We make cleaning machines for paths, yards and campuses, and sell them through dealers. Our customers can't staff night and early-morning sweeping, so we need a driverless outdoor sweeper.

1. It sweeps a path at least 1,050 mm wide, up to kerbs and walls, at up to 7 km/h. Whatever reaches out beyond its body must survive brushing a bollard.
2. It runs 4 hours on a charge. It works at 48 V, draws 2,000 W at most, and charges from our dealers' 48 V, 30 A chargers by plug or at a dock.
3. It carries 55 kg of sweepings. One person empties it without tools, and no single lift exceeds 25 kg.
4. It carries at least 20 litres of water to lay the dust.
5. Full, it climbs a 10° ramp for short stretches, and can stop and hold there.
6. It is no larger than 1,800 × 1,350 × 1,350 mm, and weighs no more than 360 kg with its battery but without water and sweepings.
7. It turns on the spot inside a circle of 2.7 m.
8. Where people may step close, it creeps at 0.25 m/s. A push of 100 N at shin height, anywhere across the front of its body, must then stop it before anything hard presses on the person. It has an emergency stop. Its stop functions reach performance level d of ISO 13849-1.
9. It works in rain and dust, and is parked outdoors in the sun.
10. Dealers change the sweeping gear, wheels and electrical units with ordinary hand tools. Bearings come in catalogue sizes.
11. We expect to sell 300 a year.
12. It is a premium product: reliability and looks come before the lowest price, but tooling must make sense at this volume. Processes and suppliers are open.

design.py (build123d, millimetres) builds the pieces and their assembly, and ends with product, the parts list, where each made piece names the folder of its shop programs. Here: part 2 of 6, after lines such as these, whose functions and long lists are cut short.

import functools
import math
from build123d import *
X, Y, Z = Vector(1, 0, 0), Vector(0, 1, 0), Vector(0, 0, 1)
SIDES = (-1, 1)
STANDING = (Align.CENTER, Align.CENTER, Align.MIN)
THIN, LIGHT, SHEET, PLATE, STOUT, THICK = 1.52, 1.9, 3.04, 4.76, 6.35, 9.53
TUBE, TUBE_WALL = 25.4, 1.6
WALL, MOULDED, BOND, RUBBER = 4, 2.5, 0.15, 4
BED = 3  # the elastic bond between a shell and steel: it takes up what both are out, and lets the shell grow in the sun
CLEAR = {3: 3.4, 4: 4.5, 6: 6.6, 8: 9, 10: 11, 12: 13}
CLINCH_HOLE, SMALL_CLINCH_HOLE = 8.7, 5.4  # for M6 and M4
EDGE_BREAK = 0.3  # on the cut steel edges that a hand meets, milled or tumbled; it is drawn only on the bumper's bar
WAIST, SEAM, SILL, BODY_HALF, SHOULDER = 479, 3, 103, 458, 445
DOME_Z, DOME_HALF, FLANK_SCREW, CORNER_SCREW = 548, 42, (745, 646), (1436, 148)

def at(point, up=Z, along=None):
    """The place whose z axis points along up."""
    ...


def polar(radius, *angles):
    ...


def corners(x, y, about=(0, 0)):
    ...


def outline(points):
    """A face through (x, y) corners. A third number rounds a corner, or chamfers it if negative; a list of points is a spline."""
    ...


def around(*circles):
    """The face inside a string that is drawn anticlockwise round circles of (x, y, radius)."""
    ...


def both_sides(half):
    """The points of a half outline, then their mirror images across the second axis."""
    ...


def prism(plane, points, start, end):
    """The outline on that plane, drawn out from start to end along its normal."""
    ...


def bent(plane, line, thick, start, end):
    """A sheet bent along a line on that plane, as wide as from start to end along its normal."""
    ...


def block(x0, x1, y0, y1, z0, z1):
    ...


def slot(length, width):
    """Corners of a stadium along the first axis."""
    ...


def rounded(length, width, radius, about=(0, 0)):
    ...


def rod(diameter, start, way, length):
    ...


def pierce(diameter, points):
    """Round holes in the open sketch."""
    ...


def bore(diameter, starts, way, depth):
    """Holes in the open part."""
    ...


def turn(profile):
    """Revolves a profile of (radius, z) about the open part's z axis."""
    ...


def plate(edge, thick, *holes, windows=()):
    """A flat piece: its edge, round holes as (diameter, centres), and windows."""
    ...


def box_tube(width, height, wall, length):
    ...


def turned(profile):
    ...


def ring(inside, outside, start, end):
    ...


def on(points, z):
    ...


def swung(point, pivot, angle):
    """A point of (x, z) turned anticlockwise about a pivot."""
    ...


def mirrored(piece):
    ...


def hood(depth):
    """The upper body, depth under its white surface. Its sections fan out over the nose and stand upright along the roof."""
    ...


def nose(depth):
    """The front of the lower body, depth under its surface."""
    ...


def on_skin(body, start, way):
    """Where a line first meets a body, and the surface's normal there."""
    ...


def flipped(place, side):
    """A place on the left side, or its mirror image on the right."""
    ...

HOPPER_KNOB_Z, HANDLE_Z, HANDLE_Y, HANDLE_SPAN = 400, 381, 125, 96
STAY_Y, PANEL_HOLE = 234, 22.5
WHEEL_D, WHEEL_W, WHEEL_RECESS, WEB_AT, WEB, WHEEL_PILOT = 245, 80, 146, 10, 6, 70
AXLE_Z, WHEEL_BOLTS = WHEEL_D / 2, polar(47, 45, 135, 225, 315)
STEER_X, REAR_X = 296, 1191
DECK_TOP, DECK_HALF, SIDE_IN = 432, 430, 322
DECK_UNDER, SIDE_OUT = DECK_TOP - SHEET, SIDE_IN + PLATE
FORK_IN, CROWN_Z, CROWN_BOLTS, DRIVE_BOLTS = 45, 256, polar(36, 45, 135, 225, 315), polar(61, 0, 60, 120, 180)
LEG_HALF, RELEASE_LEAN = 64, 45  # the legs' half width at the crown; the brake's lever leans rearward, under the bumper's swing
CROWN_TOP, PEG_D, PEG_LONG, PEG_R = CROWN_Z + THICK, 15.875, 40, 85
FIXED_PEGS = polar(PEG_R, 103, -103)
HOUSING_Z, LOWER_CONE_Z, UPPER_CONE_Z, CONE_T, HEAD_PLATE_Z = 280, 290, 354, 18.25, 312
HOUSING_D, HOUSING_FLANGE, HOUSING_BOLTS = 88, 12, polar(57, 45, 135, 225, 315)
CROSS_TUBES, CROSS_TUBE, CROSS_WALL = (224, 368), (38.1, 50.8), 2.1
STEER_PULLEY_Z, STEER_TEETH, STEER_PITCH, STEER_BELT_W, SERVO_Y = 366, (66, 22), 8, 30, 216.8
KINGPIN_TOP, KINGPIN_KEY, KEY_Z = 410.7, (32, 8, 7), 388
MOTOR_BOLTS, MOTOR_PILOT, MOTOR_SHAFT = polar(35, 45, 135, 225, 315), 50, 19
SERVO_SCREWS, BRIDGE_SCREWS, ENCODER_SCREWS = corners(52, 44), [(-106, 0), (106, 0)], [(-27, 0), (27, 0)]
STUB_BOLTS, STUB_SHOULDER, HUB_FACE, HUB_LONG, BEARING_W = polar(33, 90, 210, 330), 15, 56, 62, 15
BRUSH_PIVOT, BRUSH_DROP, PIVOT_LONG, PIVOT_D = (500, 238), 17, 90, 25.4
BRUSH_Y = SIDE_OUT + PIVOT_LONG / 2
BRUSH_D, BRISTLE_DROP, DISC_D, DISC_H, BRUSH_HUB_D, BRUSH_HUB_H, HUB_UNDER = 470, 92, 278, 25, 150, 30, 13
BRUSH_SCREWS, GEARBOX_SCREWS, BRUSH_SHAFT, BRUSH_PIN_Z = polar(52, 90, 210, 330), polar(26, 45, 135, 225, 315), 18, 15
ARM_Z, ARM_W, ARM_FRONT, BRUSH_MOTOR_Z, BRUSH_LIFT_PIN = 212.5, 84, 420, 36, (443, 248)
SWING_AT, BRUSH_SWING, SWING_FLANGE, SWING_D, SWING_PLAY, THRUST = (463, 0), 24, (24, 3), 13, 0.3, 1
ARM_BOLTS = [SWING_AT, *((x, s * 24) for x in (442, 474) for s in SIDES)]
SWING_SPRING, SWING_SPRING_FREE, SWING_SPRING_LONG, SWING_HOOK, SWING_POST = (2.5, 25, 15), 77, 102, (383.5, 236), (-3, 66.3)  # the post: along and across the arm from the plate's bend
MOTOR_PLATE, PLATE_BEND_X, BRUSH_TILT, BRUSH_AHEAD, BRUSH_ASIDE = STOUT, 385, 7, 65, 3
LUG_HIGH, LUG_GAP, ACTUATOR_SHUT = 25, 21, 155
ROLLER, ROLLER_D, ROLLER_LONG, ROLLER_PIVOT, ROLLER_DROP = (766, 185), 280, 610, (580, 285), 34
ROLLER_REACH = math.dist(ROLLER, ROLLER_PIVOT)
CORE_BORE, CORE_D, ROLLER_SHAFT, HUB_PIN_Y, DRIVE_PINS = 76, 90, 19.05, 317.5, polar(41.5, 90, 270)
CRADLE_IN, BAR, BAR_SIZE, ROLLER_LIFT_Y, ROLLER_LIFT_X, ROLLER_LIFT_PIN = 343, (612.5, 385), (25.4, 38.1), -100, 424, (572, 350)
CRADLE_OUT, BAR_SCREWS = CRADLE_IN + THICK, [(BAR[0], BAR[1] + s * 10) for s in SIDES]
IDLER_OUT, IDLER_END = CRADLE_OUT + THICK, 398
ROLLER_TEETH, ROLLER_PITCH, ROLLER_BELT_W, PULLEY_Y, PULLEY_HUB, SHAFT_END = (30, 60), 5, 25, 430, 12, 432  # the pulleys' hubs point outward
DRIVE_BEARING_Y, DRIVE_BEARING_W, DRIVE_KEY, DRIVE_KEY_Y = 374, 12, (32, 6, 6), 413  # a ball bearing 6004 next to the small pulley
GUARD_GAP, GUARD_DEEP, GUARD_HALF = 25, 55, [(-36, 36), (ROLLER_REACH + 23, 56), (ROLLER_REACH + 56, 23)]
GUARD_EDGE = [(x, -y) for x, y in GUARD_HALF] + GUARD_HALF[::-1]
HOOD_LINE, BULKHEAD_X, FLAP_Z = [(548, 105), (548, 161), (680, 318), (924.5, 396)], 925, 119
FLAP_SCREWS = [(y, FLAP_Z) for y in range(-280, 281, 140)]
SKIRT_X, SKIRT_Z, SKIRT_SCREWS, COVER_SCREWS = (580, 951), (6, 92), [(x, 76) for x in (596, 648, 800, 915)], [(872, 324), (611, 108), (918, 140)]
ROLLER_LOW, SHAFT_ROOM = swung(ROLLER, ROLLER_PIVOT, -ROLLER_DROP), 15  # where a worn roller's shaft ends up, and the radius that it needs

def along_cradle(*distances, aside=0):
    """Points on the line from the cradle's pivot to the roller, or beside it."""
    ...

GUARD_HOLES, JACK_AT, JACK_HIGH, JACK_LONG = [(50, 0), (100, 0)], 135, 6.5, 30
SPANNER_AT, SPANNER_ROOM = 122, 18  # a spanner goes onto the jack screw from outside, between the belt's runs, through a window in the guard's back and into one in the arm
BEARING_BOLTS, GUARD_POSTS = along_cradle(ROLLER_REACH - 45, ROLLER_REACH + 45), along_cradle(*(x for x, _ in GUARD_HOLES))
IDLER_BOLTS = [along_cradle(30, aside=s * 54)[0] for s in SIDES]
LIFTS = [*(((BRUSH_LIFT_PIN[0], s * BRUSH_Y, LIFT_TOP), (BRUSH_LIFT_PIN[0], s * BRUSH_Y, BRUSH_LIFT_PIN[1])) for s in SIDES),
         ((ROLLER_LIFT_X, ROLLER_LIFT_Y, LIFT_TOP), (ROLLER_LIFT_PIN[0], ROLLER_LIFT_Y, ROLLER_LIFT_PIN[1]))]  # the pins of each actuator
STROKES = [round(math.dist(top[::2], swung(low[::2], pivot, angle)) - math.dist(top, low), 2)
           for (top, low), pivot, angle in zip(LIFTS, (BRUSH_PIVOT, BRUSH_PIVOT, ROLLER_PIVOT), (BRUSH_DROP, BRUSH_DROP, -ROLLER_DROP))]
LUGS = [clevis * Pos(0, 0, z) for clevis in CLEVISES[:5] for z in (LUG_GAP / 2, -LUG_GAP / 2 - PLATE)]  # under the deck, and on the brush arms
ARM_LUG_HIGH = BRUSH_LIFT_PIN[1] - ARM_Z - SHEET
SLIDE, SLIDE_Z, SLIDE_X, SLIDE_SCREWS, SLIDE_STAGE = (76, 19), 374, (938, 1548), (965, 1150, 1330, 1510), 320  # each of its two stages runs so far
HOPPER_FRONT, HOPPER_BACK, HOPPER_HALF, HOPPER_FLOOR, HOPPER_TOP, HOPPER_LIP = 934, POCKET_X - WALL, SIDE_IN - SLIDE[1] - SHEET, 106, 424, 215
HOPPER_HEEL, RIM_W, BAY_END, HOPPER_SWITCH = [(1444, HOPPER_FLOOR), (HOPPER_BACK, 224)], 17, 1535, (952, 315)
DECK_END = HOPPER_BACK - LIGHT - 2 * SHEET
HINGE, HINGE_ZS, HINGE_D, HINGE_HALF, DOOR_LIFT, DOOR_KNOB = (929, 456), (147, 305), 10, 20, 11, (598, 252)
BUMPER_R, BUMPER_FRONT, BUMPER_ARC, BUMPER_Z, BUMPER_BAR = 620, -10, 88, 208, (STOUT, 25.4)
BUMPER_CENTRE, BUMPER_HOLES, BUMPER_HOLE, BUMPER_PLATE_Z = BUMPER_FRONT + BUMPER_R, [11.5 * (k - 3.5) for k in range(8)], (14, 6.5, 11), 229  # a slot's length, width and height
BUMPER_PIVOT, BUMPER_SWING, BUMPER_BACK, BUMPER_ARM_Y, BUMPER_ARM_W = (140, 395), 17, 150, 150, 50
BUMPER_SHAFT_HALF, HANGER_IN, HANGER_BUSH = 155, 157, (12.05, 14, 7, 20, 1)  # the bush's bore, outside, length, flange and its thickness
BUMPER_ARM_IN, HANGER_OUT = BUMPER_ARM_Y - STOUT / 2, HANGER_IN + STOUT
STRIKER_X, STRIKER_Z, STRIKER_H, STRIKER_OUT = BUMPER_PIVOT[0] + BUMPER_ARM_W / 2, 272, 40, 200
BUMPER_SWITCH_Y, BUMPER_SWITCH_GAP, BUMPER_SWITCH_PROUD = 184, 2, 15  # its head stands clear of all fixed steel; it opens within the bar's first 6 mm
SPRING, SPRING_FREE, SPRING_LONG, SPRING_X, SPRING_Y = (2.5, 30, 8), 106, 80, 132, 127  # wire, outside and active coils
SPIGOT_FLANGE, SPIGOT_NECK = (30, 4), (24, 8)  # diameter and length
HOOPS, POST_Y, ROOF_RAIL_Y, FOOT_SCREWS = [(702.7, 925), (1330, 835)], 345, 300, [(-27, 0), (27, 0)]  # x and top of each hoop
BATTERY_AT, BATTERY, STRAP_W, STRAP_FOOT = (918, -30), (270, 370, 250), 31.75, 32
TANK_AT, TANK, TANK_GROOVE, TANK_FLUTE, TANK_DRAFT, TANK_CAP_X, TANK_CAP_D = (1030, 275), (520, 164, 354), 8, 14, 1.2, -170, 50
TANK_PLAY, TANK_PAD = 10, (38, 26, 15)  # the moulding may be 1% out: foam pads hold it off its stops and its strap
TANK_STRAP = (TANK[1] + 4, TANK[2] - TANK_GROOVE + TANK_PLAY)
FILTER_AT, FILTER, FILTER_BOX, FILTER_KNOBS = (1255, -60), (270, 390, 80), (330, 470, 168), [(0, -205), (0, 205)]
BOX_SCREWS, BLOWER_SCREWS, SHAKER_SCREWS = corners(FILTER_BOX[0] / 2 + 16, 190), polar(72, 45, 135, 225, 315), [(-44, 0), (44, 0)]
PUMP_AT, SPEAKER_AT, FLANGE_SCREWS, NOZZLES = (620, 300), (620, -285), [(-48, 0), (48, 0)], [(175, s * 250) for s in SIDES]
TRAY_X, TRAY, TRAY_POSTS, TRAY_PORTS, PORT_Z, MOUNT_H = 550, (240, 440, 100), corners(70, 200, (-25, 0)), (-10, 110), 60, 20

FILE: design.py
BOARD_AT, BOARD, BOARD_HOLES, STANDOFF_H = (-55, 55), (90, 130, 1.6), corners(39, 59), 10
BOARD_PLUGS = {"supply": (20, 58), "CAN": (-38, 28), "lift positions": (-38, -22), "left brush": (37, 23), "right brush": (37, 1), "roller": (37, -21),
               "left lamps": (-26, -57), "right lamps": (-10, -57), "pump": (6, -57), "shaker": (22, -57), "tank level": (-38, -38), "encoder": (-6, 25), "ultrasonics": (-3, 14)}
PANEL_Z, PANEL_BOLT_ZS, PANEL_SET, PANEL_HALF = (580, 885), (600, 860), 70, 326.5  # it is set forward of its posts, to leave plugs and hands their room
PANEL_X, EAVE_Z, EAVE_LONG, EAVE_FALL = HOOPS[0][0] - TUBE / 2 - SHEET - PANEL_SET, 896, 85, 5  # the eave roofs its units
UNIT_FOOT, UNIT_POCKET = 5, 12  # a unit is screwed on from its own side, through a foot at each end
PANEL_SCREWS = [(s * POST_Y, z) for s in SIDES for z in PANEL_BOLT_ZS]
PORT_D, POST_PORT, DRAIN_PORT, DECK_PORTS = 30, (412, 382), (1400, 375), [(x, s * y) for s in SIDES for x, y in ((411, 140), (385, 365), (535, 255))]
DOME_SEAT, DOME_SCREWS, DOME_FOOT = 118, [(s * 20, DOME_Z) for s in SIDES], [(150, s * 25) for s in SIDES]
# Closed electric units: size, and where each copy stands on the drive panel (y, z) or in the tray (x, y)
PANEL_UNITS = {"Fuse block": ((200, 80, 45), [(-215, 835)]), "Contactor": ((70, 65, 55), [(-70, 835), (10, 835)]), "Charge diode": ((50, 65, 45), [(85, 835)]),
               "Safety controller": ((170, 90, 55), [(215, 835)]), "Power driver": ((150, 105, 48), [(-220, 730), (-55, 730)]), "Small driver": ((68, 105, 36), [(y, 730) for y in (62, 134, 206, 278)]),
               "Brake chopper": ((150, 75, 48), [(-55, 630)]), "Computer converter": ((115, 75, 40), [(-220, 630)]), "Lamp converter": ((115, 75, 40), [(205, 630)])}
TRAY_UNITS = {"Computer": ((200, 150, 70), [(0, -110)]), "Network switch": ((95, 70, 28), [(55, 15)]), "Modem": ((75, 55, 24), [(55, 88)]),
              "Ultrasonic controller": ((90, 55, 26), [(45, 155)]), "Inertial unit": ((50, 45, 22), [(-55, 160)])}


def unit_screws(units):
    return [(u + s * (size[0] - UNIT_POCKET) / 2, v) for size, spots in units.values() for u, v in spots for s in SIDES]


def shifted(points, by):
    return [(by[0] + x, by[1] + y) for x, y in points]


def strap_screws(width):
    return [(0, s * (width / 2 + 21)) for s in SIDES]


# ---------------------------------------------------------------- brackets between chassis and shells
BODY_BRACKET_Z, HOOD_BRACKET_Z, BRACKET_W, NOSE_LEAN, HOOD_LEAN = 410, 580, 30, 8.6, 3.3
BRACKET_SCREWS = {"Body bracket": [(0, -44)], "Nose bracket": [(0, -44)], "Hood bracket": [(0, -62)], "Door stay": [(-10, -48), (10, -48)]}
SHELL_STAY, SIDE_STAYS, REAR_STAY_Z = (45, BODY_HALF - WALL - SIDE_OUT), [(942, 270), (CORNER_SCREW[0] - 37, CORNER_SCREW[1])], 640
CHEEK_BOLT_Z, CHEEK_REACH, CHEEK_LEAN = 745, 80, 11.3  # from a front post's middle to the cheek
STAY_SCREW, VISOR_Y, VISOR_BRACKET_Z, VISOR_LEAN, VISOR_POST, VISOR_SCREW = 28, 100, 565, 13.7, (12.7, 2.1, 100), (0, -70)
# The visor is the hatch to computer and steering drive. It comes off forward with its brackets and its stay, after two screws from below and one from under the lid.
VISOR_STAY_Z, VISOR_STAY_LEAN, VISOR_STAY_TOP, VISOR_STAY_SCREW_Z = 875, 29.1, 898, 878


def under(body, start, way):
    """A place on the deck under a point of the skin, with y pointing out."""
    point, normal = on_skin(body, start, way)
    return at((point.X, point.Y, DECK_TOP), Z, normal.cross(Z))


@functools.cache
def visor_brackets():
    return [flipped(under(hood(-BOND), (0, -VISOR_Y, VISOR_BRACKET_Z), X), s) for s in SIDES]


@functools.cache
def visor_stay():
    return under(hood(-BOND), (0, 0, VISOR_STAY_Z), X)


@functools.cache
def brackets():
    """The places of the brackets that are screwed onto the deck."""
    square = lambda x, y: at((x, -y, DECK_TOP), Z, -X)
    left = {"Body bracket": [under(nose(WALL), (505, -600, BODY_BRACKET_Z), Y), *(square(x, BODY_HALF - WALL) for x in (740, 1040, 1420))],
            "Nose bracket": [under(nose(WALL), (0, -90, BODY_BRACKET_Z), X)],
            "Hood bracket": [under(hood(WALL), (x, -600, HOOD_BRACKET_Z), Y) for x in (545, 648, 870, 1150, 1460)],
            "Door stay": [square(DOOR_KNOB[0], BODY_HALF)]}
    return {name: [flipped(place, s) for s in SIDES for place in places] for name, places in left.items()}


def bracket(name, line, width=BRACKET_W, nut=None):
    with BuildPart() as piece:
        add(bent(Plane.YZ, line, SHEET, -width / 2, width / 2))
        bore(CLEAR[6], on(BRACKET_SCREWS[name], 0), Z, SHEET)
        if nut:
            bore(CLINCH_HOLE, [nut], -Y, 10)
    return piece.part


def leaning(z, height, lean):
    """The middle of a sheet that is bonded inside a skin, which leans and passes y = 0 at that height."""
    return -(BED + SHEET / 2) / math.cos(math.radians(lean)) - (z - height + DECK_TOP) * math.tan(math.radians(lean)), z


def make_bed():
    return plate(rounded(BRACKET_W, BRACKET_W, 3), BED)


def make_body_bracket():
    return bracket("Body bracket", [(-58, SHEET / 2), *(leaning(z, BODY_BRACKET_Z, 0) for z in (SHEET / 2, -40))])


def make_nose_bracket():
    return bracket("Nose bracket", [(-58, SHEET / 2), *(leaning(z, BODY_BRACKET_Z, NOSE_LEAN) for z in (SHEET / 2, -40))])


def make_hood_bracket():
    return bracket("Hood bracket", [(-76, SHEET / 2), (-44, SHEET / 2), (-44, 82), *(leaning(z, HOOD_BRACKET_Z, HOOD_LEAN) for z in (126, 166))])


def make_door_stay():
    knob, face = DOOR_KNOB[1] - DECK_TOP, -THIN - SHEET / 2
    return bracket("Door stay", [(-62, SHEET / 2), (-18, SHEET / 2), (-18, -100), (face, -130), (face, knob - 16)], 40, (0, 0, knob))


def make_visor_bracket():
    """It stands on a post that is let into the deck, and is screwed through it from below."""
    foot = VISOR_POST[2] - SHEET / 2
    with BuildPart() as piece:
        add(bent(Plane.YZ, [(VISOR_SCREW[1] - 14, foot), *(leaning(z, VISOR_BRACKET_Z, VISOR_LEAN) for z in (foot, foot + 55))], SHEET, -BRACKET_W / 2, BRACKET_W / 2))
        bore(CLINCH_HOLE, [(*VISOR_SCREW, VISOR_POST[2])], -Z, SHEET)
    return piece.part


def make_visor_stay():
    """It draws the visor's top onto its seals, from the drive panel."""
    rear, (pad, top, screw) = visor_stay().position.X - PANEL_X + SHEET / 2, (z - DECK_TOP for z in (VISOR_STAY_Z, VISOR_STAY_TOP, VISOR_STAY_SCREW_Z))
    with BuildPart() as piece:
        add(bent(Plane.YZ, [*(leaning(z, VISOR_STAY_Z, VISOR_STAY_LEAN) for z in (pad - 18, top)), (rear, top), (rear, screw - 13)], SHEET, -BRACKET_W / 2, BRACKET_W / 2))
        bore(CLINCH_HOLE, [(0, rear - SHEET, screw)], Y, 2 * SHEET)
    return piece.part


def make_visor_post():
    diameter, wall, long = VISOR_POST
    return ring(diameter - 2 * wall, diameter, 0, long)


def stay(line, diameter, hole, off=BOND):
    """A stay whose outer flange lies along the skin, which is y = 0."""
    with BuildPart() as piece:
        add(bent(Plane.XY, [*line, (SHEET / 2, -off - SHEET / 2), (SHELL_STAY[0], -off - SHEET / 2)], SHEET, -BRACKET_W / 2, BRACKET_W / 2))
        bore(diameter, [(*hole, 0)], -Y, 10)
    return piece.part


def make_shell_stay():
    return stay([(SHEET / 2, -SHELL_STAY[1])], 4, (FLANK_SCREW[0] - HOOPS[0][0] - TUBE / 2, 0))


def side_stay(off):
    flange, web = SHELL_STAY
    return stay([(flange, SHEET / 2 - web), (SHEET / 2, SHEET / 2 - web)], CLINCH_HOLE, (STAY_SCREW, SHEET - web), off)


def make_side_stay():
    return side_stay(BED)


def make_corner_stay():
    """The lower side is screwed to it, and grows from here."""
    with BuildPart() as piece:
        add(side_stay(BOND))
        bore(4, [(CORNER_SCREW[0] - SIDE_STAYS[1][0], 0, 0)], -Y, 10)
    return piece.part


def make_cheek_stay():
    """It props a cheek against the upper frame."""
    with BuildPart() as piece:
        add(bent(Plane.XY, [(SHEET / 2, -CHEEK_REACH - 10), (SHEET / 2, -BED - SHEET / 2), (SHELL_STAY[0], -BED - SHEET / 2)], SHEET, -BRACKET_W / 2, BRACKET_W / 2))
        bore(CLINCH_HOLE, [(0, -CHEEK_REACH, 0)], X, SHEET)
    return piece.part


def shell_stays():
    """One on each post, with y along the skin's normal."""
    seats = []
    for (x, _), (skin_x, z) in zip(HOOPS, (FLANK_SCREW, (HOOPS[1][0] + 55, REAR_STAY_Z))):
        point, normal = on_skin(hood(0), (skin_x, -600, z), Y)
        point -= normal * WALL
        seats.append((Vector(x + TUBE / 2, point.Y, point.Z), Vector(0, normal.Y, normal.Z)))
    return [at((p.X, -s * p.Y, p.Z), X.cross(Vector(0, -s * n.Y, n.Z)), X) for p, n in seats for s in SIDES]


# ---------------------------------------------------------------- chassis: one weldment
TAIL_STAY_FOOT, TAB, STOP_HIGH = 1470, 14, 42
DECK_STOPS = [at(Vector(*spot, DECK_TOP) + s * way * (Vector(size).dot(way) / 2 + play) + X * aside, s * way, Z.cross(s * way))
              for spot, size, way, aside, play in ((FILTER_AT, FILTER, X, 0, 0.3), (FILTER_AT, FILTER, Y, 70, 0.3), (TANK_AT, TANK, X, 0, TANK_PLAY)) for s in SIDES]


@functools.cache
def deck_screws():
    """The seats of the screws that go into the deck, by what they hold."""
    seats = lambda points, thick: [Pos(x, y, DECK_TOP + thick) for x, y in points]
    return {"servo": seats(shifted(SERVO_SCREWS, (STEER_X, SERVO_Y)), PLATE), "bridge": seats(shifted(BRIDGE_SCREWS, (STEER_X, 0)), SHEET),
            "frame": seats([p for x, _ in HOOPS for s in SIDES for p in shifted(FOOT_SCREWS, (x, s * POST_Y))], PLATE),
            "tail": seats([(TAIL_STAY_FOOT, s * STAY_Y) for s in SIDES], SHEET),
            "battery": seats(shifted(strap_screws(BATTERY[1]), BATTERY_AT), SHEET), "tank": seats(shifted(strap_screws(TANK_STRAP[0]), TANK_AT), SHEET),
            "filter": seats(shifted(BOX_SCREWS, FILTER_AT), LIGHT), "units": seats(shifted(FLANGE_SCREWS, PUMP_AT) + shifted(FLANGE_SCREWS, SPEAKER_AT), 5),
            "dome": seats(DOME_FOOT, SHEET), "brackets": [p * Pos(x, y, SHEET) for name, places in brackets().items() for p in places for x, y in BRACKET_SCREWS[name]]}


def deck_nuts():
    return [tuple(p.position)[:2] for seats in deck_screws().values() for p in seats] + shifted(TRAY_POSTS, (TRAY_X, 0)) + shifted(FILTER_KNOBS, FILTER_AT)


def tab_slot(place, thick):
    """The room for the tab of a piece that stands on a sheet, which lies under the place's y = 0."""
    return place * block(-TAB / 2 - 0.2, TAB / 2 + 0.2, -SHEET, 0, -0.2, thick + 0.2)


def make_deck():
    half = [(100, 130, 60), (135, 240, 100), (230, 345, 150), (385, 408, 200), (560, DECK_HALF, 200), (DECK_END, DECK_HALF, 20)]
    with BuildPart() as deck:
        with BuildSketch(Plane.XY.offset(DECK_UNDER)):
            add(outline(half + [(x, -y, r) for x, y, r in half[::-1]]))
            add(outline(rounded(FILTER[0] - 36, FILTER[1] - 36, 10, FILTER_AT)), mode=Mode.SUBTRACT)
            pierce(185, [(STEER_X, 0)])
            pierce(96, [(STEER_X, SERVO_Y)])
            pierce(PORT_D, [*DECK_PORTS, DRAIN_PORT])
            pierce(CLEAR[10], NOZZLES)
            pierce(VISOR_POST[0] + 0.3, [tuple((place * Pos(*VISOR_SCREW)).position)[:2] for place in visor_brackets()])
            pierce(CLINCH_HOLE, deck_nuts())
        extrude(amount=SHEET)
        add([tab_slot(stop, SHEET) for stop in DECK_STOPS] + [tab_slot(lug * Pos(0, -LUG_HIGH), PLATE) for lug in LUGS[:6]], mode=Mode.SUBTRACT)
        lip, middle = DECK_END + 1.5 * SHEET, DECK_TOP - SHEET / 2
        add([bent(Plane.XZ, [(DECK_END - 10, middle), (lip, middle), (lip, z)], SHEET, -half, half) for z, half in ((HOPPER_TOP - 9, 285), (HOPPER_KNOB_Z - 11, 20))])
        bore(CLINCH_HOLE, [(HOPPER_BACK, 0, HOPPER_KNOB_Z)], -X, 10)
    return deck.part


def make_side_plate():
    edge = [(198, DECK_UNDER), (198, HEAD_PLATE_Z, 6), (470, HEAD_PLATE_Z, 20), (475, 215, 15), (528, 190, 10), (535, 135, 10), (SKIRT_X[0], 100, 10), (SKIRT_X[0], 73), (SKIRT_X[0] + 15, 62),
            (SKIRT_X[1], 62), (SKIRT_X[1], 105, 10), (REAR_X - 80, 105, 20), (REAR_X - 40, 68, 10), (REAR_X + 40, 68, 10), (REAR_X + 80, 105, 20), (1425, 105, 20),
            (BAY_END, 225, 20), (BAY_END, DECK_UNDER)]
    windows = [[(595, 362, 5), (640, 320, 5), (672, 322, 5), (700, 345, 5), (690, 408, 5), (595, 408, 5)],  # the cradle's bar swings here
               *(rounded(140, 140, 25, (REAR_X + s * 135, 255)) for s in SIDES)]
    return plate(edge, PLATE, (ROLLER_D + 12, [ROLLER]), (MOTOR_PILOT + 0.3, [ROLLER_PIVOT]), (CLEAR[6], shifted(MOTOR_BOLTS, ROLLER_PIVOT)), (PIVOT_D + 0.3, [BRUSH_PIVOT]),
                 (30.3, [(REAR_X, AXLE_Z)]), (CLEAR[10], shifted(STUB_BOLTS, (REAR_X, AXLE_Z))), (6, COVER_SCREWS), (13, [SKIRT_SCREWS[k] for k in (0, 1, 3)]),
                 (12.5, [HOPPER_SWITCH]), (CLEAR[6], shifted(SIDE_STAYS, (STAY_SCREW, 0)) + [(x, SLIDE_Z) for x in SLIDE_SCREWS]), windows=windows)


PIVOT_END, PIVOT_THREAD = SIDE_OUT + PIVOT_LONG, 22


def tapped_bar(half):
    with BuildPart() as bar:
        Cylinder(PIVOT_D / 2, 2 * half)
        for s in SIDES:
            bore(10, [(0, 0, s * half)], -s * Z, PIVOT_THREAD)
            bore(8.5, [(0, 0, s * half)], -s * Z, PIVOT_THREAD + 5)
    return bar.part


def make_pivot_bar():
    """It runs through both side plates, and carries a brush arm on each end."""
    return tapped_bar(PIVOT_END)


def make_cross_tube():
    return box_tube(*CROSS_TUBE, CROSS_WALL, 2 * SIDE_IN)


AXLE_BEAM, AXLE_BEAM_Z = (50.8, 25.4), 84


def make_axle_beam():
    return box_tube(*AXLE_BEAM, CROSS_WALL, 2 * SIDE_IN)


def make_head_plate():
    return plate(rounded(CROSS_TUBES[1] - CROSS_TUBES[0] + 20, 2 * HEAD_HALF, 10), THICK, (HOUSING_D + 0.4, [(0, 0)]), (10, HOUSING_BOLTS), (PEG_D + 0.3, FIXED_PEGS))


SHIELD_FOOT, HEAD_HALF = HEAD_PLATE_Z + THICK + CROSS_TUBE[1] - 10, 110


def make_belt_shield():
    """With the floors, two of these close the steering belt's room."""
    return plate(both_sides([(SIDE_IN - 1, SHIELD_FOOT), (SIDE_IN - 1, DECK_UNDER - 1)]), LIGHT)


def make_belt_floor():
    wide = SIDE_IN - HEAD_HALF - 2
    return plate(rounded(CROSS_TUBES[1] - CROSS_TUBES[0], wide, 2), LIGHT, (8, [(0, s * (wide / 2 - 15)) for s in SIDES]))  # the holes drain it


def make_peg():
    with BuildPart() as peg:
        Cylinder(PEG_D / 2, PEG_LONG, align=STANDING)
    return peg.part


def make_chamber_hood():
    with BuildPart() as cowl:
        add(bent(Plane.XZ, HOOD_LINE, SHEET, -SIDE_IN, SIDE_IN))
        bore(CLINCH_HOLE, [(HOOD_LINE[0][0] - 5, y, z) for y, z in FLAP_SCREWS], X, 10)
    return cowl.part


def make_bulkhead():
    edge = both_sides([(SIDE_IN, 105), (SIDE_IN, DECK_UNDER)])
    return plate(edge, SHEET, (CLINCH_HOLE, FLAP_SCREWS), windows=[rounded(570, 176, 15, (0, HOPPER_LIP + 88))])


def make_door_post():
    edge, tab = BODY_HALF - 6, HINGE[1] + 1.5
    tabs = [p for z in HINGE_ZS for p in ((edge, z - HINGE_HALF - 6), (tab, z - HINGE_HALF), (tab, z - 1), (edge, z + 5))]
    return plate([(SIDE_OUT, 105), (edge, 105), *tabs, (edge, 400), (DECK_HALF - 2, DECK_UNDER), (SIDE_OUT, DECK_UNDER)], SHEET, (PORT_D, [POST_PORT]))


def make_bumper_hanger():
    """It is welded to the deck and the front cross tube. The bumper's striker rests on its front leg, and ends its swing on the rear one."""
    (x, z), tube, under, low = BUMPER_PIVOT, CROSS_TUBES[0] - CROSS_TUBE[0] / 2, HEAD_PLATE_Z + THICK, STRIKER_Z - STRIKER_H / 2
    foot, head = (swung((STRIKER_X + STOUT, STRIKER_Z + rise), BUMPER_PIVOT, BUMPER_SWING) for rise in (-36, 27))
    heel, floor = tube + CROSS_TUBE[0], CROSS_TUBES[0] - 2
    edge = [(x - 22, DECK_UNDER), (x - 22, z - 15, 20), (x - 5, low, 5), (STRIKER_X, low), (STRIKER_X, head[1], 8), (*head, 4), (*foot, 2), (heel, foot[1], 10),
            (heel, under - LIGHT), (floor, under - LIGHT), (floor, under), (tube, under), (tube, SHIELD_FOOT - 2), (tube - 4, SHIELD_FOOT - 2), (tube - 4, DECK_UNDER)]
    return plate(edge, STOUT, (HANGER_BUSH[1], [BUMPER_PIVOT]))


def make_switch_bracket():
    root, half = HANGER_OUT - BUMPER_SWITCH_Y, STRIKER_H / 2 - 4
    return plate([(root, -half), (half, -half, 6), (half, half, 6), (root, half)], PLATE, (12.5, [(0, 0)]))


def make_spring_seat():
    """Its shorter end is welded to an arm of the bumper, its longer one to a hanger."""
    short, long, half = BUMPER_ARM_IN - SPRING_Y, HANGER_IN - SPRING_Y, STRIKER_H / 2 - 2
    return plate(rounded(short + long, 2 * half, 2, ((long - short) / 2, 0)), PLATE, (CLEAR[6], [(0, 0)]))


def flanged(hole, flange, neck):
    """The profile of a bush, from the diameter and length of its flange and its neck."""
    (wide, thick), (narrow, long) = flange, neck
    return [(hole / 2, 0), (wide / 2, 0, -0.5), (wide / 2, thick, -0.5), (narrow / 2, thick), (narrow / 2, thick + long, -0.4), (hole / 2, thick + long)]


SPIGOT = flanged(6, SPIGOT_FLANGE, SPIGOT_NECK)


def make_spring_spigot():
    """It centres an end of a bumper spring, and is screwed to its seat from behind."""
    return turned(SPIGOT)


def make_bumper_spring():
    wire, outside, _ = SPRING
    return ring(outside - 2 * wire, outside, 0, SPRING_LONG)


LIFT_SLOT = 6.5


def lug_edge(high):
    return both_sides([(TAB / 2, 0.5 - SHEET - high), (TAB / 2, -high), (18, -high), (11, 11, 10)])


def lift_slot(start, end):
    return around((*start, LIFT_SLOT / 2), (*end, LIFT_SLOT / 2))


def make_lug():
    return plate(lug_edge(LUG_HIGH), PLATE, (6.2, [(0, 0)]))


def make_arm_lug():
    return plate(lug_edge(ARM_LUG_HIGH), PLATE, windows=[lift_slot((0, 0), (0, -STROKES[0]))])


def make_bar_lug():
    top, low = (Vector(*pin[::2]) for pin in LIFTS[2])
    end, (wide, high) = tuple(low + (low - top).normalized() * STROKES[2])[:2], BAR_SIZE
    (x, z), front, under = ROLLER_LIFT_PIN, BAR[0] - wide / 2, BAR[1] - high / 2
    edge = [(front, under + high - 5), (front - 8, under + high - 5, 3), (x - 17, z - 5, 12), (end[0] + 9, end[1] - 15, 12), (front + wide - 2, under), (front, under)]
    return plate(edge, PLATE, windows=[lift_slot(ROLLER_LIFT_PIN, end)])


def make_deck_stop():
    return plate(both_sides([(TAB / 2, 0.5 - SHEET), (TAB / 2, 0), (20, 0), (20, STOP_HIGH, 5)]), SHEET)


def make_battery_tray():
    half = (BATTERY[0] + SHEET) / 2 + 0.5
    with BuildPart() as tray:
        add(bent(Plane.XZ, [(-half, 40), (-half, SHEET / 2), (half, SHEET / 2), (half, 40)], SHEET, -BATTERY[1] / 2, BATTERY[1] / 2))
        add(prism(Plane.XY, rounded(BATTERY[0] - 80, BATTERY[1] - 80, 20), 0, SHEET), mode=Mode.SUBTRACT)
    return tray.part


# ---------------------------------------------------------------- steering and wheels
def make_fork_crown():
    half = [(-75, 60, 6), (75, 60, 10), (PEG_R + 16, 14, 8)]
    return plate(half + [(x, -y, r) for x, y, r in half[::-1]], THICK, (40.3, [(0, 0)]), (CLEAR[10], CROWN_BOLTS), (PEG_D + 0.3, [(PEG_R, 0)]))


def make_axle_leg():
    return plate(both_sides([(34, -36, 28), (LEG_HALF, CROWN_Z - AXLE_Z)]), THICK, (CLEAR[12], [(0, 0)]))


DRIVE_D = 100


def make_drive_leg():  # it narrows toward the crown, so that it passes the swung bumper
    notch = DRIVE_D / 2 + 0.3
    return plate(both_sides([(notch, notch, notch), (notch, -18), (73, -18, 8), (73, 18), (LEG_HALF, CROWN_Z - AXLE_Z)]), THICK, (CLEAR[8], DRIVE_BOLTS))


KINGPIN_THREAD = (UPPER_CONE_Z - 2, STEER_PULLEY_Z)  # M35 x 1.5
KINGPIN = [(0, CROWN_TOP - 4), (20, CROWN_TOP - 4, -0.5), (20, CROWN_TOP), (47, CROWN_TOP, -0.5), (47, CROWN_TOP + 10, -0.5), (25, CROWN_TOP + 10), (25, LOWER_CONE_Z, -1),
           (17.5, LOWER_CONE_Z), (17.5, STEER_PULLEY_Z, -1), (14.99, STEER_PULLEY_Z), (14.99, KINGPIN_TOP, -1), (0, KINGPIN_TOP)]
KEY_FLOOR = 11


def make_kingpin():
    with BuildPart() as pin:
        turn(KINGPIN)
        bore(10, on(CROWN_BOLTS, CROWN_TOP), Z, 10)
        bore(10, [(0, 0, KINGPIN_TOP)], -Z, 20)
        bore(8.5, [(0, 0, KINGPIN_TOP)], -Z, 25)
        with BuildSketch(Plane.YZ.offset(KEY_FLOOR)):
            with Locations((0, KEY_Z)):
                SlotOverall(*KINGPIN_KEY[:2], rotation=90)
        extrude(amount=10, mode=Mode.SUBTRACT)
    return pin.part


CUP_SEAT, RING_SEAT = 71.96 / 2, 51.98 / 2  # P7 for the cups of 30207, N7 for 6205
HOUSING = [(CUP_SEAT, HOUSING_Z, -1), (HOUSING_D / 2, HOUSING_Z, -1), (HOUSING_D / 2, HEAD_PLATE_Z - HOUSING_FLANGE), (69, HEAD_PLATE_Z - HOUSING_FLANGE, -0.5), (69, HEAD_PLATE_Z, -0.5),
           (HOUSING_D / 2, HEAD_PLATE_Z), (HOUSING_D / 2, UPPER_CONE_Z, -1), (CUP_SEAT, UPPER_CONE_Z, -1), (CUP_SEAT, UPPER_CONE_Z - CONE_T), (31, UPPER_CONE_Z - CONE_T),
           (31, LOWER_CONE_Z + CONE_T), (CUP_SEAT, LOWER_CONE_Z + CONE_T)]


def make_kingpin_housing():
    with BuildPart() as housing:
        turn(HOUSING)
        bore(CLEAR[10], on(HOUSING_BOLTS, HEAD_PLATE_Z), -Z, HOUSING_FLANGE)
    return housing.part


def make_servo_plate():  # its slots tighten the belt
    slots = [rounded(CLEAR[6], 16, CLEAR[6] / 2, p) for p in SERVO_SCREWS]
    return plate(rounded(130, 126, 10), PLATE, (MOTOR_PILOT + 0.3, [(0, 0)]), (CLEAR[6], MOTOR_BOLTS), windows=slots)


def make_encoder_bridge():
    return plate(rounded(236, 56, 12), SHEET, (36.4, [(0, 0)]), (4, ENCODER_SCREWS), (CLEAR[6], BRIDGE_SCREWS))


STUB_END = STUB_SHOULDER + HUB_LONG
STUB_THREAD = (STUB_END + 2, STUB_END + 26)  # M16
STUB = [(0, -4), (15, -4, -0.5), (15, 0), (44, 0, -0.5), (44, 10, -0.5), (16, 10), (16, STUB_SHOULDER), (12.5, STUB_SHOULDER), (12.5, STUB_END - 1, -0.6),
        (8, STUB_END - 1), (8, STUB_THREAD[1], -1), (0, STUB_THREAD[1])]


def make_stub_axle():
    with BuildPart() as axle:
        turn(STUB)
        bore(10, on(STUB_BOLTS, 0), Z, 10)
    return axle.part


WHEEL_HUB = [(RING_SEAT, 0, -0.6), (35, 0, -1), (35, HUB_FACE - 12), (56.5, HUB_FACE - 12, -0.5), (56.5, HUB_FACE, -0.5), (WHEEL_PILOT / 2 - 0.05, HUB_FACE), (WHEEL_PILOT / 2 - 0.05, HUB_LONG, -1),
             (RING_SEAT, HUB_LONG, -0.6), (RING_SEAT, HUB_LONG - BEARING_W), (23, HUB_LONG - BEARING_W), (23, BEARING_W), (RING_SEAT, BEARING_W)]


def make_wheel_hub():
    with BuildPart() as hub:
        turn(WHEEL_HUB)
        bore(10, on(WHEEL_BOLTS, HUB_FACE), -Z, 12)
    return hub.part


BEARING_SPACER = [(12.6, 0), (15.5, 0, -0.4), (15.5, HUB_LONG - 2 * BEARING_W, -0.4), (12.6, HUB_LONG - 2 * BEARING_W)]


def make_bearing_spacer():
    return turned(BEARING_SPACER)


# ---------------------------------------------------------------- side brushes
def make_brush_arm():
    wall, floor, (x, z) = (ARM_W - SHEET) / 2, ARM_Z + SHEET / 2, BRUSH_PIVOT
    side = [(ARM_FRONT, ARM_Z - 1), (x + 24, ARM_Z - 1), (x + 24, z + 24, 22), (x - 24, z + 24, 22), (ARM_FRONT + 32, z + 2, 10), (ARM_FRONT, z + 2, 6)]
    with BuildPart() as arm:
        add(bent(Plane.YZ, [(-wall, z + 30), (-wall, floor), (wall, floor), (wall, z + 30)], SHEET, ARM_FRONT, x + 30) & prism(Plane.XZ, side, -ARM_W, ARM_W))
        bore(PIVOT_TUBE_D + 0.4, [(x, -ARM_W, z)], Y, 2 * ARM_W)
        add([tab_slot(Pos(0, BRUSH_Y) * lug * Pos(0, -ARM_LUG_HIGH), PLATE) for lug in LUGS[6:8]], mode=Mode.SUBTRACT)
        bore(CLEAR[8], on(ARM_BOLTS, ARM_Z), Z, SHEET)
    return arm.part


PIVOT_BUSH = (PIVOT_D + 0.06, 28.6, 19, 35, 1.6)  # bore, outside, length, flange and its thickness
PIVOT_PLAY = 0.5  # at each end of the tube: it takes up what the welded chassis is out
PIVOT_HALF, PIVOT_TUBE_D, BUSH_SEAT = PIVOT_LONG / 2 - PIVOT_BUSH[4] - PIVOT_PLAY, 34.6, PIVOT_BUSH[1] / 2
PIVOT_TUBE = [(BUSH_SEAT, -PIVOT_HALF, -0.4), (PIVOT_TUBE_D / 2, -PIVOT_HALF, -0.4), (PIVOT_TUBE_D / 2, PIVOT_HALF, -0.4), (BUSH_SEAT, PIVOT_HALF, -0.4),
              (BUSH_SEAT, PIVOT_HALF - 18), (13.5, PIVOT_HALF - 18), (13.5, 18 - PIVOT_HALF), (BUSH_SEAT, 18 - PIVOT_HALF)]


def make_pivot_tube():
    return turned(PIVOT_TUBE)


def diagonal(x, y, *radius):
    """A point of the left motor plate, given along and across the arm, on the plate's own axes: its bend runs along y."""
    return *swung((x, y), (0, 0), 45), *radius

def motor_plate(side):
    return Pos(PLATE_BEND_X, side * BRUSH_Y, ARM_Z - THRUST - MOTOR_PLATE / 2) * Rot(0, 0, side * 45)


def brush_seat(side):
    """Where a gear motor stands on its plate."""
    x, y = diagonal(-BRUSH_AHEAD, -BRUSH_ASIDE)
    return motor_plate(side) * Rot(0, BRUSH_TILT, 0) * Pos(x, -side * y, MOTOR_PLATE / 2) * Rot(0, 0, -side * 45)


def post_seat(side):
    x, y = diagonal(*SWING_POST)
    return motor_plate(side) * Rot(0, BRUSH_TILT, 0) * Pos(x, -side * y, MOTOR_PLATE / 2)


def swing_slot(bolt):
    """The room that a bush needs in the left plate; the slot's ends stop the swing."""
    centre, start = (diagonal(x - PLATE_BEND_X, y) for x, y in (SWING_AT, bolt))
    short = math.degrees(SWING_PLAY / math.dist(centre, start))
    return SlotArc(Edge.make_three_point_arc(*(swung(start, centre, a) for a in (short, BRUSH_SWING / 2, BRUSH_SWING - short))), SWING_D + 2 * SWING_PLAY, mode=Mode.PRIVATE).face()


def make_left_motor_plate():
    neck, half, t, nose_x, pivot, (along, across) = 3, 48, MOTOR_PLATE / 2, -BRUSH_AHEAD - 32, SWING_AT[0] - PLATE_BEND_X, SWING_POST
    seat, post = (motor_plate(-1).inverse() * place(-1) for place in (brush_seat, post_seat))
    nose_edge = [(along + 7, across + 14, 9), (along - 14, across + 14, 9), (along - 14, 32 - BRUSH_ASIDE, 10), (nose_x, 32 - BRUSH_ASIDE, 14), (nose_x, -31 - BRUSH_ASIDE, 14)]
    tail_edge = [(pivot - 35, -46, 30), (pivot + 36, -46, 32), (pivot + 36, 40, 28), (pivot - 30, 40, 10)]
    slots = [Solid.extrude(Pos(0, 0, -t) * swing_slot(bolt), Z * MOTOR_PLATE) for bolt in ARM_BOLTS[1:]]
    with BuildPart() as piece:
        add(prism(Plane(Rot(0, BRUSH_TILT, 0)), [(-neck, -half), (-neck, half), *(diagonal(*p) for p in nose_edge)], -t, t))
        add(bent(Plane.XZ, [*polar(neck, 180 - BRUSH_TILT), (0, 0), (neck, 0)], MOTOR_PLATE, -half, half))
        add(prism(Plane.XY, [(neck, half), (neck, -half), *(diagonal(*p) for p in tail_edge)], -t, t))
        bore(SWING_D + SWING_PLAY, on([diagonal(pivot, 0)], -t), Z, MOTOR_PLATE)
        add([*slots, post * rod(6, (0, 0, 0), -Z, MOTOR_PLATE)], mode=Mode.SUBTRACT)
        add([seat * rod(d, (x, y, 0), -Z, MOTOR_PLATE) for d, (x, y) in ((BRUSH_SHAFT + 6, (0, 0)), *((CLEAR[6], p) for p in GEARBOX_SCREWS))], mode=Mode.SUBTRACT)
    return piece.part


def make_right_motor_plate():
    return mirrored(make_left_motor_plate())


SWING_FLOAT = 0.7  # a thick, coated plate still turns freely between flange and washer
SWING_NECK = THRUST + MOTOR_PLATE + SWING_FLOAT
SWING_BUSH = flanged(CLEAR[8], SWING_FLANGE, (SWING_D, SWING_NECK))


def make_swing_bush():
    return turned(SWING_BUSH)


def make_spring_lug():  # on the arm's outer wall
    (x, z), rear = SWING_HOOK, ARM_FRONT + 28
    return plate([(x - 9, z - 8, 6), (ARM_FRONT, z - 17, 10), (rear, z - 17, 3), (rear, z + 1, 3), (x + 13, z + 1, 4), (x + 7, z + 9, 4), (x - 9, z + 9, 6)], PLATE, (5, [SWING_HOOK]))


def make_swing_spring():  # it is hooked through the lug and round the post's groove; the hooks aren't drawn
    wire, outside, _ = SWING_SPRING
    return ring(outside - 2 * wire, outside, 0, SWING_SPRING_LONG)


BRUSH_HUB = [(BRUSH_SHAFT / 2, -8), (30, -8, -1), (30, 0), (BRUSH_HUB_D / 2, 0, -1), (BRUSH_HUB_D / 2, BRUSH_HUB_H, -1), (BRUSH_SHAFT / 2, BRUSH_HUB_H, -0.6)]
PUNCH_HOLE, PUNCH_FLOOR = 14, 22


def make_brush_hub():
    """A pin through hub and shaft carries and drives the brush; the punch reaches it from both sides."""
    with BuildPart() as hub:
        turn(BRUSH_HUB)
        bore(6, [(-PUNCH_FLOOR, 0, BRUSH_PIN_Z)], X, 2 * PUNCH_FLOOR)
        drilled = turned([(0, 0), (PUNCH_HOLE / 2, 4.2), (PUNCH_HOLE / 2, BRUSH_HUB_D), (0, BRUSH_HUB_D)])
        add([at((s * (PUNCH_FLOOR - 4.2), 0, BRUSH_PIN_Z), s * X) * drilled for s in SIDES], mode=Mode.SUBTRACT)
        bore(8, on(BRUSH_SCREWS, 0), Z, BRUSH_HUB_H)
    return hub.part


# ---------------------------------------------------------------- roller, cradle and skirts
TRUNNION_SHOULDER = CRADLE_IN - SIDE_OUT - 2.7
JOURNAL, DRIVE_SEAT, SEAT_Z = 24.97, 41.98 / 2, DRIVE_BEARING_Y - SIDE_OUT  # N7 for the 6004
TRUNNION_FOOT = [(18, -2), (MOTOR_PILOT / 2, -2, -0.4), (MOTOR_PILOT / 2, 0), (44, 0, -0.5), (44, 8, -0.5), (28.5, 8), (28.5, TRUNNION_SHOULDER), (JOURNAL, TRUNNION_SHOULDER)]
TRUNNION = [*TRUNNION_FOOT, (JOURNAL, 24.5, -1), (18, 24.5, -0.5)]
DRIVE_TRUNNION = [*TRUNNION_FOOT, (JOURNAL, SEAT_Z + DRIVE_BEARING_W, -1), (DRIVE_SEAT, SEAT_Z + DRIVE_BEARING_W, -0.5), (DRIVE_SEAT, SEAT_Z), (18, SEAT_Z)]


def trunnion(profile):
    with BuildPart() as piece:
        turn(profile)
        bore(CLEAR[6], on(MOTOR_BOLTS, 0), Z, 8)
    return piece.part


def make_trunnion():
    return trunnion(TRUNNION)


def make_drive_trunnion():  # its bearing takes the belt's pull off the gear motor
    return trunnion(DRIVE_TRUNNION)


# The socket takes the motor's shaft end, 19 x 40 to IEC 60072, and is slotted for its key.
SOCKET_D, SOCKET_DEEP, SOCKET_SLOT, SOCKET_FLOOR, DRIVE_KEY_FLOOR = 32, 41, (46, 18), 8.5, 6  # the slot's length and middle
DRIVE_SHAFT = [(0, SOCKET_DEEP + 2), (9, SOCKET_DEEP + 2), (9, SOCKET_DEEP), (9.53, SOCKET_DEEP), (9.53, 3, -0.6), (SOCKET_D / 2, 3, -0.5), (SOCKET_D / 2, 46, -0.5), (12.5, 46), (12.5, DRIVE_BEARING_Y - SIDE_IN), (10, DRIVE_BEARING_Y - SIDE_IN),
               (10, DRIVE_BEARING_Y + DRIVE_BEARING_W - SIDE_IN - 1), (9.49, DRIVE_BEARING_Y + DRIVE_BEARING_W - SIDE_IN), (9.49, SHAFT_END - SIDE_IN, -0.6), (0, SHAFT_END - SIDE_IN)]


def make_drive_shaft():
    with BuildPart() as shaft:
        turn(DRIVE_SHAFT)
        for floor, (long, middle) in ((SOCKET_FLOOR, SOCKET_SLOT), (DRIVE_KEY_FLOOR, (DRIVE_KEY[0], DRIVE_KEY_Y - SIDE_IN))):
            with BuildSketch(Plane.YZ.offset(floor)):
                with Locations((0, middle)):
                    SlotOverall(long, DRIVE_KEY[1], rotation=90)
            extrude(amount=10, mode=Mode.SUBTRACT)
    return shaft.part


CRADLE_BORE, CRADLE_EYE, CRADLE_TOP = 55, (*ROLLER_PIVOT, 40), (BAR[0], BAR[1] + 8, 22)
BEARING_END = [(*ROLLER, 35), (*BEARING_BOLTS[1], 18)]


def make_cradle_arm():  # on the drive's side
    edge = around(CRADLE_EYE, *BEARING_END, CRADLE_TOP)
    window = [(*along_cradle(x, aside=y)[0], r) for x, y, r in rounded(SPANNER_ROOM, 26, 3, (SPANNER_AT, 0))]
    return plate(edge, THICK, (CRADLE_BORE, [ROLLER_PIVOT]), (36, [ROLLER]), (50, [(662, 292)]), (8, BEARING_BOLTS), (6, GUARD_POSTS), (CLEAR[8], BAR_SCREWS), windows=[window])


def make_cradle_stub():  # on the left side; it stays when the roller is changed
    edge = around(CRADLE_EYE, *((*bolt, 14) for bolt in IDLER_BOLTS), CRADLE_TOP)
    return plate(edge, THICK, (CRADLE_BORE, [ROLLER_PIVOT]), (10, IDLER_BOLTS), (CLEAR[8], BAR_SCREWS))


def make_idler_arm():  # it comes off through the left door, with its bearing
    edge = around((*IDLER_BOLTS[0], 14), *BEARING_END, BEARING_END[0], (*IDLER_BOLTS[1], 14))
    return plate(edge, THICK, (36, [ROLLER]), (8, BEARING_BOLTS), (CLEAR[10], IDLER_BOLTS), (50, along_cradle(85)))


def make_jack_lug():  # its screw pushes the roller's bearing out along its wide holes, and so tightens the belt
    return plate(both_sides([(12, -JACK_HIGH), (12, 10, 4)]), THICK, (6, [(0, 0)]))


BAR_THREAD = 20


def make_cradle_bar():
    with BuildPart() as bar:
        Box(*BAR_SIZE, 2 * CRADLE_IN)
        for s in SIDES:
            ends = [(0, z - BAR[1], s * CRADLE_IN) for _, z in BAR_SCREWS]
            bore(8, ends, -s * Z, BAR_THREAD)
            bore(6.8, ends, -s * Z, BAR_THREAD + 4)
    return bar.part


def make_belt_guard():  # x runs along the cradle
    edge = [Vector(*p) for p in GUARD_EDGE]
    wall = [(-1, LIGHT / 2), (1.5 * LIGHT, LIGHT / 2), (1.5 * LIGHT, 0.5 + LIGHT - GUARD_DEEP)]
    with BuildPart() as guard:
        add(plate(GUARD_EDGE, LIGHT, (CLEAR[6], GUARD_HOLES)))
        for a, b in zip(edge, edge[1:] + edge[:1]):
            add(bent(Plane(origin=b, x_dir=(b - a).cross(Z), z_dir=a - b), wall, LIGHT, 2.5, (b - a).length - 2.5))
    return guard.part


def make_guard_back():
    edge = outline(GUARD_EDGE).outer_wire().offset_2d(2 * LIGHT)
    return plate(Face(edge), LIGHT, (CLEAR[6], GUARD_HOLES), (54, [(0, 0)]), (62, [(ROLLER_REACH, 0)]), windows=[rounded(SPANNER_ROOM, 52, 3, (SPANNER_AT, 0))])


SHAFT_PINS = (HUB_PIN_Y, PULLEY_Y - PULLEY_HUB / 2)


def make_roller_shaft():
    with BuildPart() as shaft:
        add(rod(ROLLER_SHAFT, (0, 0, -IDLER_END), Z, IDLER_END + SHAFT_END))
        bore(5, [(-ROLLER_SHAFT, 0, z) for z in SHAFT_PINS], X, 2 * ROLLER_SHAFT)
    return shaft.part


HUB_FLANGE, HUB_PIN_Z = 8, HUB_PIN_Y - ROLLER_LONG / 2
HUB_SPIGOT = [(9.6, -25, -0.6), (CORE_BORE / 2 - 0.1, -25, -2), (CORE_BORE / 2 - 0.1, 0), (56.5, 0, -0.5), (56.5, HUB_FLANGE, -0.5)]
ROLLER_HUB = [*HUB_SPIGOT, (20, HUB_FLANGE), (20, 20, -1), (9.6, 20, -0.6)]
IDLER_NOSE = IDLER_OUT + 2 - ROLLER_LONG / 2
IDLER_HUB = [*HUB_SPIGOT, (13, HUB_FLANGE), (13, IDLER_NOSE, -0.6), (9.6, IDLER_NOSE, -0.6)]


def make_roller_hub():  # its flange keeps string off the bearing
    with BuildPart() as hub:
        turn(ROLLER_HUB)
        bore(5, [(-20, 0, HUB_PIN_Z)], X, 40)
        bore(5, on(DRIVE_PINS, 0), Z, HUB_FLANGE)
    return hub.part


def make_idler_hub():  # it only slips on; the bearing's ring keeps it there
    return turned(IDLER_HUB)


def make_chamber_cover():
    front, rear = SKIRT_X
    edge = [(front, 62), (rear, 62), (rear, 100, 4), (930, 100, 4), (930, 250, 20), (880, 338, 10), (735, 338, 20), (640, 290, 20), (596, 200, 20), (front, 130, 20)]
    way = Edge.make_three_point_arc(ROLLER, swung(ROLLER, ROLLER_PIVOT, -ROLLER_DROP / 2), ROLLER_LOW)
    return plate(edge, SHEET, (CLINCH_HOLE, SKIRT_SCREWS), (CLEAR[6], COVER_SCREWS), windows=[SlotArc(way, 2 * SHAFT_ROOM).face()])


def shaft_notch(top):
    """The dip in an upper edge that a worn roller's shaft sinks into, from rear to front."""
    x, z = ROLLER_LOW
    return [(x + 20, top), (x + 8, z - SHAFT_ROOM, 8), (x - 8, z - SHAFT_ROOM, 8), (x - 18, top)]


def make_skirt():
    (front, rear), (low, high) = SKIRT_X, SKIRT_Z
    return plate([(front, low + 56), (front + 56, low), (rear, low), (rear, high), *shaft_notch(high), (front, high)], RUBBER, (CLEAR[6], SKIRT_SCREWS))


def make_skirt_strip():
    (front, rear), z = SKIRT_X, SKIRT_SCREWS[0][1]
    edge = rounded(rear - front, 24, 2, ((front + rear) / 2, z))
    return plate([*edge[:3], *shaft_notch(z + 12), edge[3]], SHEET, (CLEAR[6], SKIRT_SCREWS), (24, [(720, z + 14)]))


def make_front_flap():  # litter pushes its strips aside, and the side brushes' bristles pass its ends
    slits, top = range(-175, 176, 50), 95  # each ends in a round hole, so that it doesn't tear on
    return plate(both_sides([(225, 0), (225, 28), (235, 104, 6), (SIDE_IN - 4, 106), (SIDE_IN - 4, FLAP_Z + 13)]), RUBBER, (CLEAR[6], FLAP_SCREWS), (5, [(y, top) for y in slits]),
                 windows=[[(y - 0.5, -1), (y + 0.5, -1), (y + 0.5, top), (y - 0.5, top)] for y in slits])


def make_rear_flap():
    return plate(both_sides([(SIDE_IN - 2, SKIRT_Z[0]), (SIDE_IN - 2, FLAP_Z + 13)]), RUBBER, (CLEAR[6], FLAP_SCREWS))


def make_flap_strip():
    return plate(rounded(600, 22, 2, (0, FLAP_Z)), SHEET, (CLEAR[6], FLAP_SCREWS))


# ---------------------------------------------------------------- bumper, doors and hopper
def make_bumper_bar():
    thick, high = BUMPER_BAR
    with BuildPart() as bar:
        revolve(Rot(0, 0, 180 - BUMPER_ARC / 2) * (Plane.XZ * outline([(BUMPER_R - thick, 0), (BUMPER_R, 0, -EDGE_BREAK), (BUMPER_R, high, -EDGE_BREAK), (BUMPER_R - thick, high)])), Axis.Z, BUMPER_ARC)
        for x, y in polar(1, *(180 + a for a in BUMPER_HOLES)):
            add(prism(Plane(origin=(0, 0, BUMPER_HOLE[2]), x_dir=(-y, x, 0), z_dir=(x, y, 0)), slot(*BUMPER_HOLE[:2]), BUMPER_R - thick - 1, BUMPER_R + 1), mode=Mode.SUBTRACT)
    return bar.part


BUMPER_INSIDE, BUMPER_RIB_X = BUMPER_R - BUMPER_BAR[0], BUMPER_BACK - PLATE
BUMPER_RIB_HALF = math.sqrt(BUMPER_INSIDE ** 2 - (BUMPER_CENTRE - BUMPER_RIB_X) ** 2)


def behind_bar(y, by=0):
    return BUMPER_CENTRE - math.sqrt((BUMPER_INSIDE - by) ** 2 - y ** 2)


def make_bumper_stays():
    """Its straight rear edge leaves the fork and the nozzles' spray their room."""
    notch = BUMPER_PIVOT[0] - BUMPER_ARM_W / 2 - 1
    with BuildPart() as stays:
        with BuildSketch(Plane.XY.offset(BUMPER_PLATE_Z)):
            with Locations((BUMPER_CENTRE, 0)):
                Circle(BUMPER_INSIDE)
            add(outline([(x, s * (BUMPER_RIB_HALF - 2)) for x, s in ((-50, -1), (BUMPER_BACK, -1), (BUMPER_BACK, 1), (-50, 1))]), mode=Mode.INTERSECT)
            for s in SIDES:
                for a, b in ((20, 115), (185, 280)):
                    add(outline([*((behind_bar(y, 12), s * y, 8) for y in (a, b)), *((BUMPER_BACK - 25, s * y, 8) for y in (b, a))]), mode=Mode.SUBTRACT)
                pierce(22, [(BUMPER_BACK - 24, s * 335)])
                add(outline(rounded(BUMPER_ARM_W, STOUT + 0.4, 0.5, (notch + BUMPER_ARM_W / 2, s * BUMPER_ARM_Y))), mode=Mode.SUBTRACT)
        extrude(amount=SHEET)
    return stays.part


def make_bumper_rib():  # under the stay plate's rear edge; with the bar it bears a foot on either end
    return plate(both_sides([(BUMPER_RIB_HALF, BUMPER_Z), (BUMPER_RIB_HALF, BUMPER_PLATE_Z)]), PLATE)


def make_bumper_arm():  # its toe runs under the stay plate to the bar
    (x, z), half, toe = BUMPER_PIVOT, BUMPER_ARM_W / 2, behind_bar(BUMPER_ARM_Y + STOUT / 2)
    edge = [(toe, BUMPER_Z), (BUMPER_RIB_X, BUMPER_Z), (BUMPER_RIB_X, BUMPER_PLATE_Z), (BUMPER_BACK, BUMPER_PLATE_Z), (x + half, BUMPER_PLATE_Z + 15, 10),
            (x + half, z + half, half - 1), (x - half, z + half, half - 1), (x - half, BUMPER_PLATE_Z), (toe, BUMPER_PLATE_Z)]
    return plate(edge, STOUT, (PIVOT_D + 0.3, [BUMPER_PIVOT]))
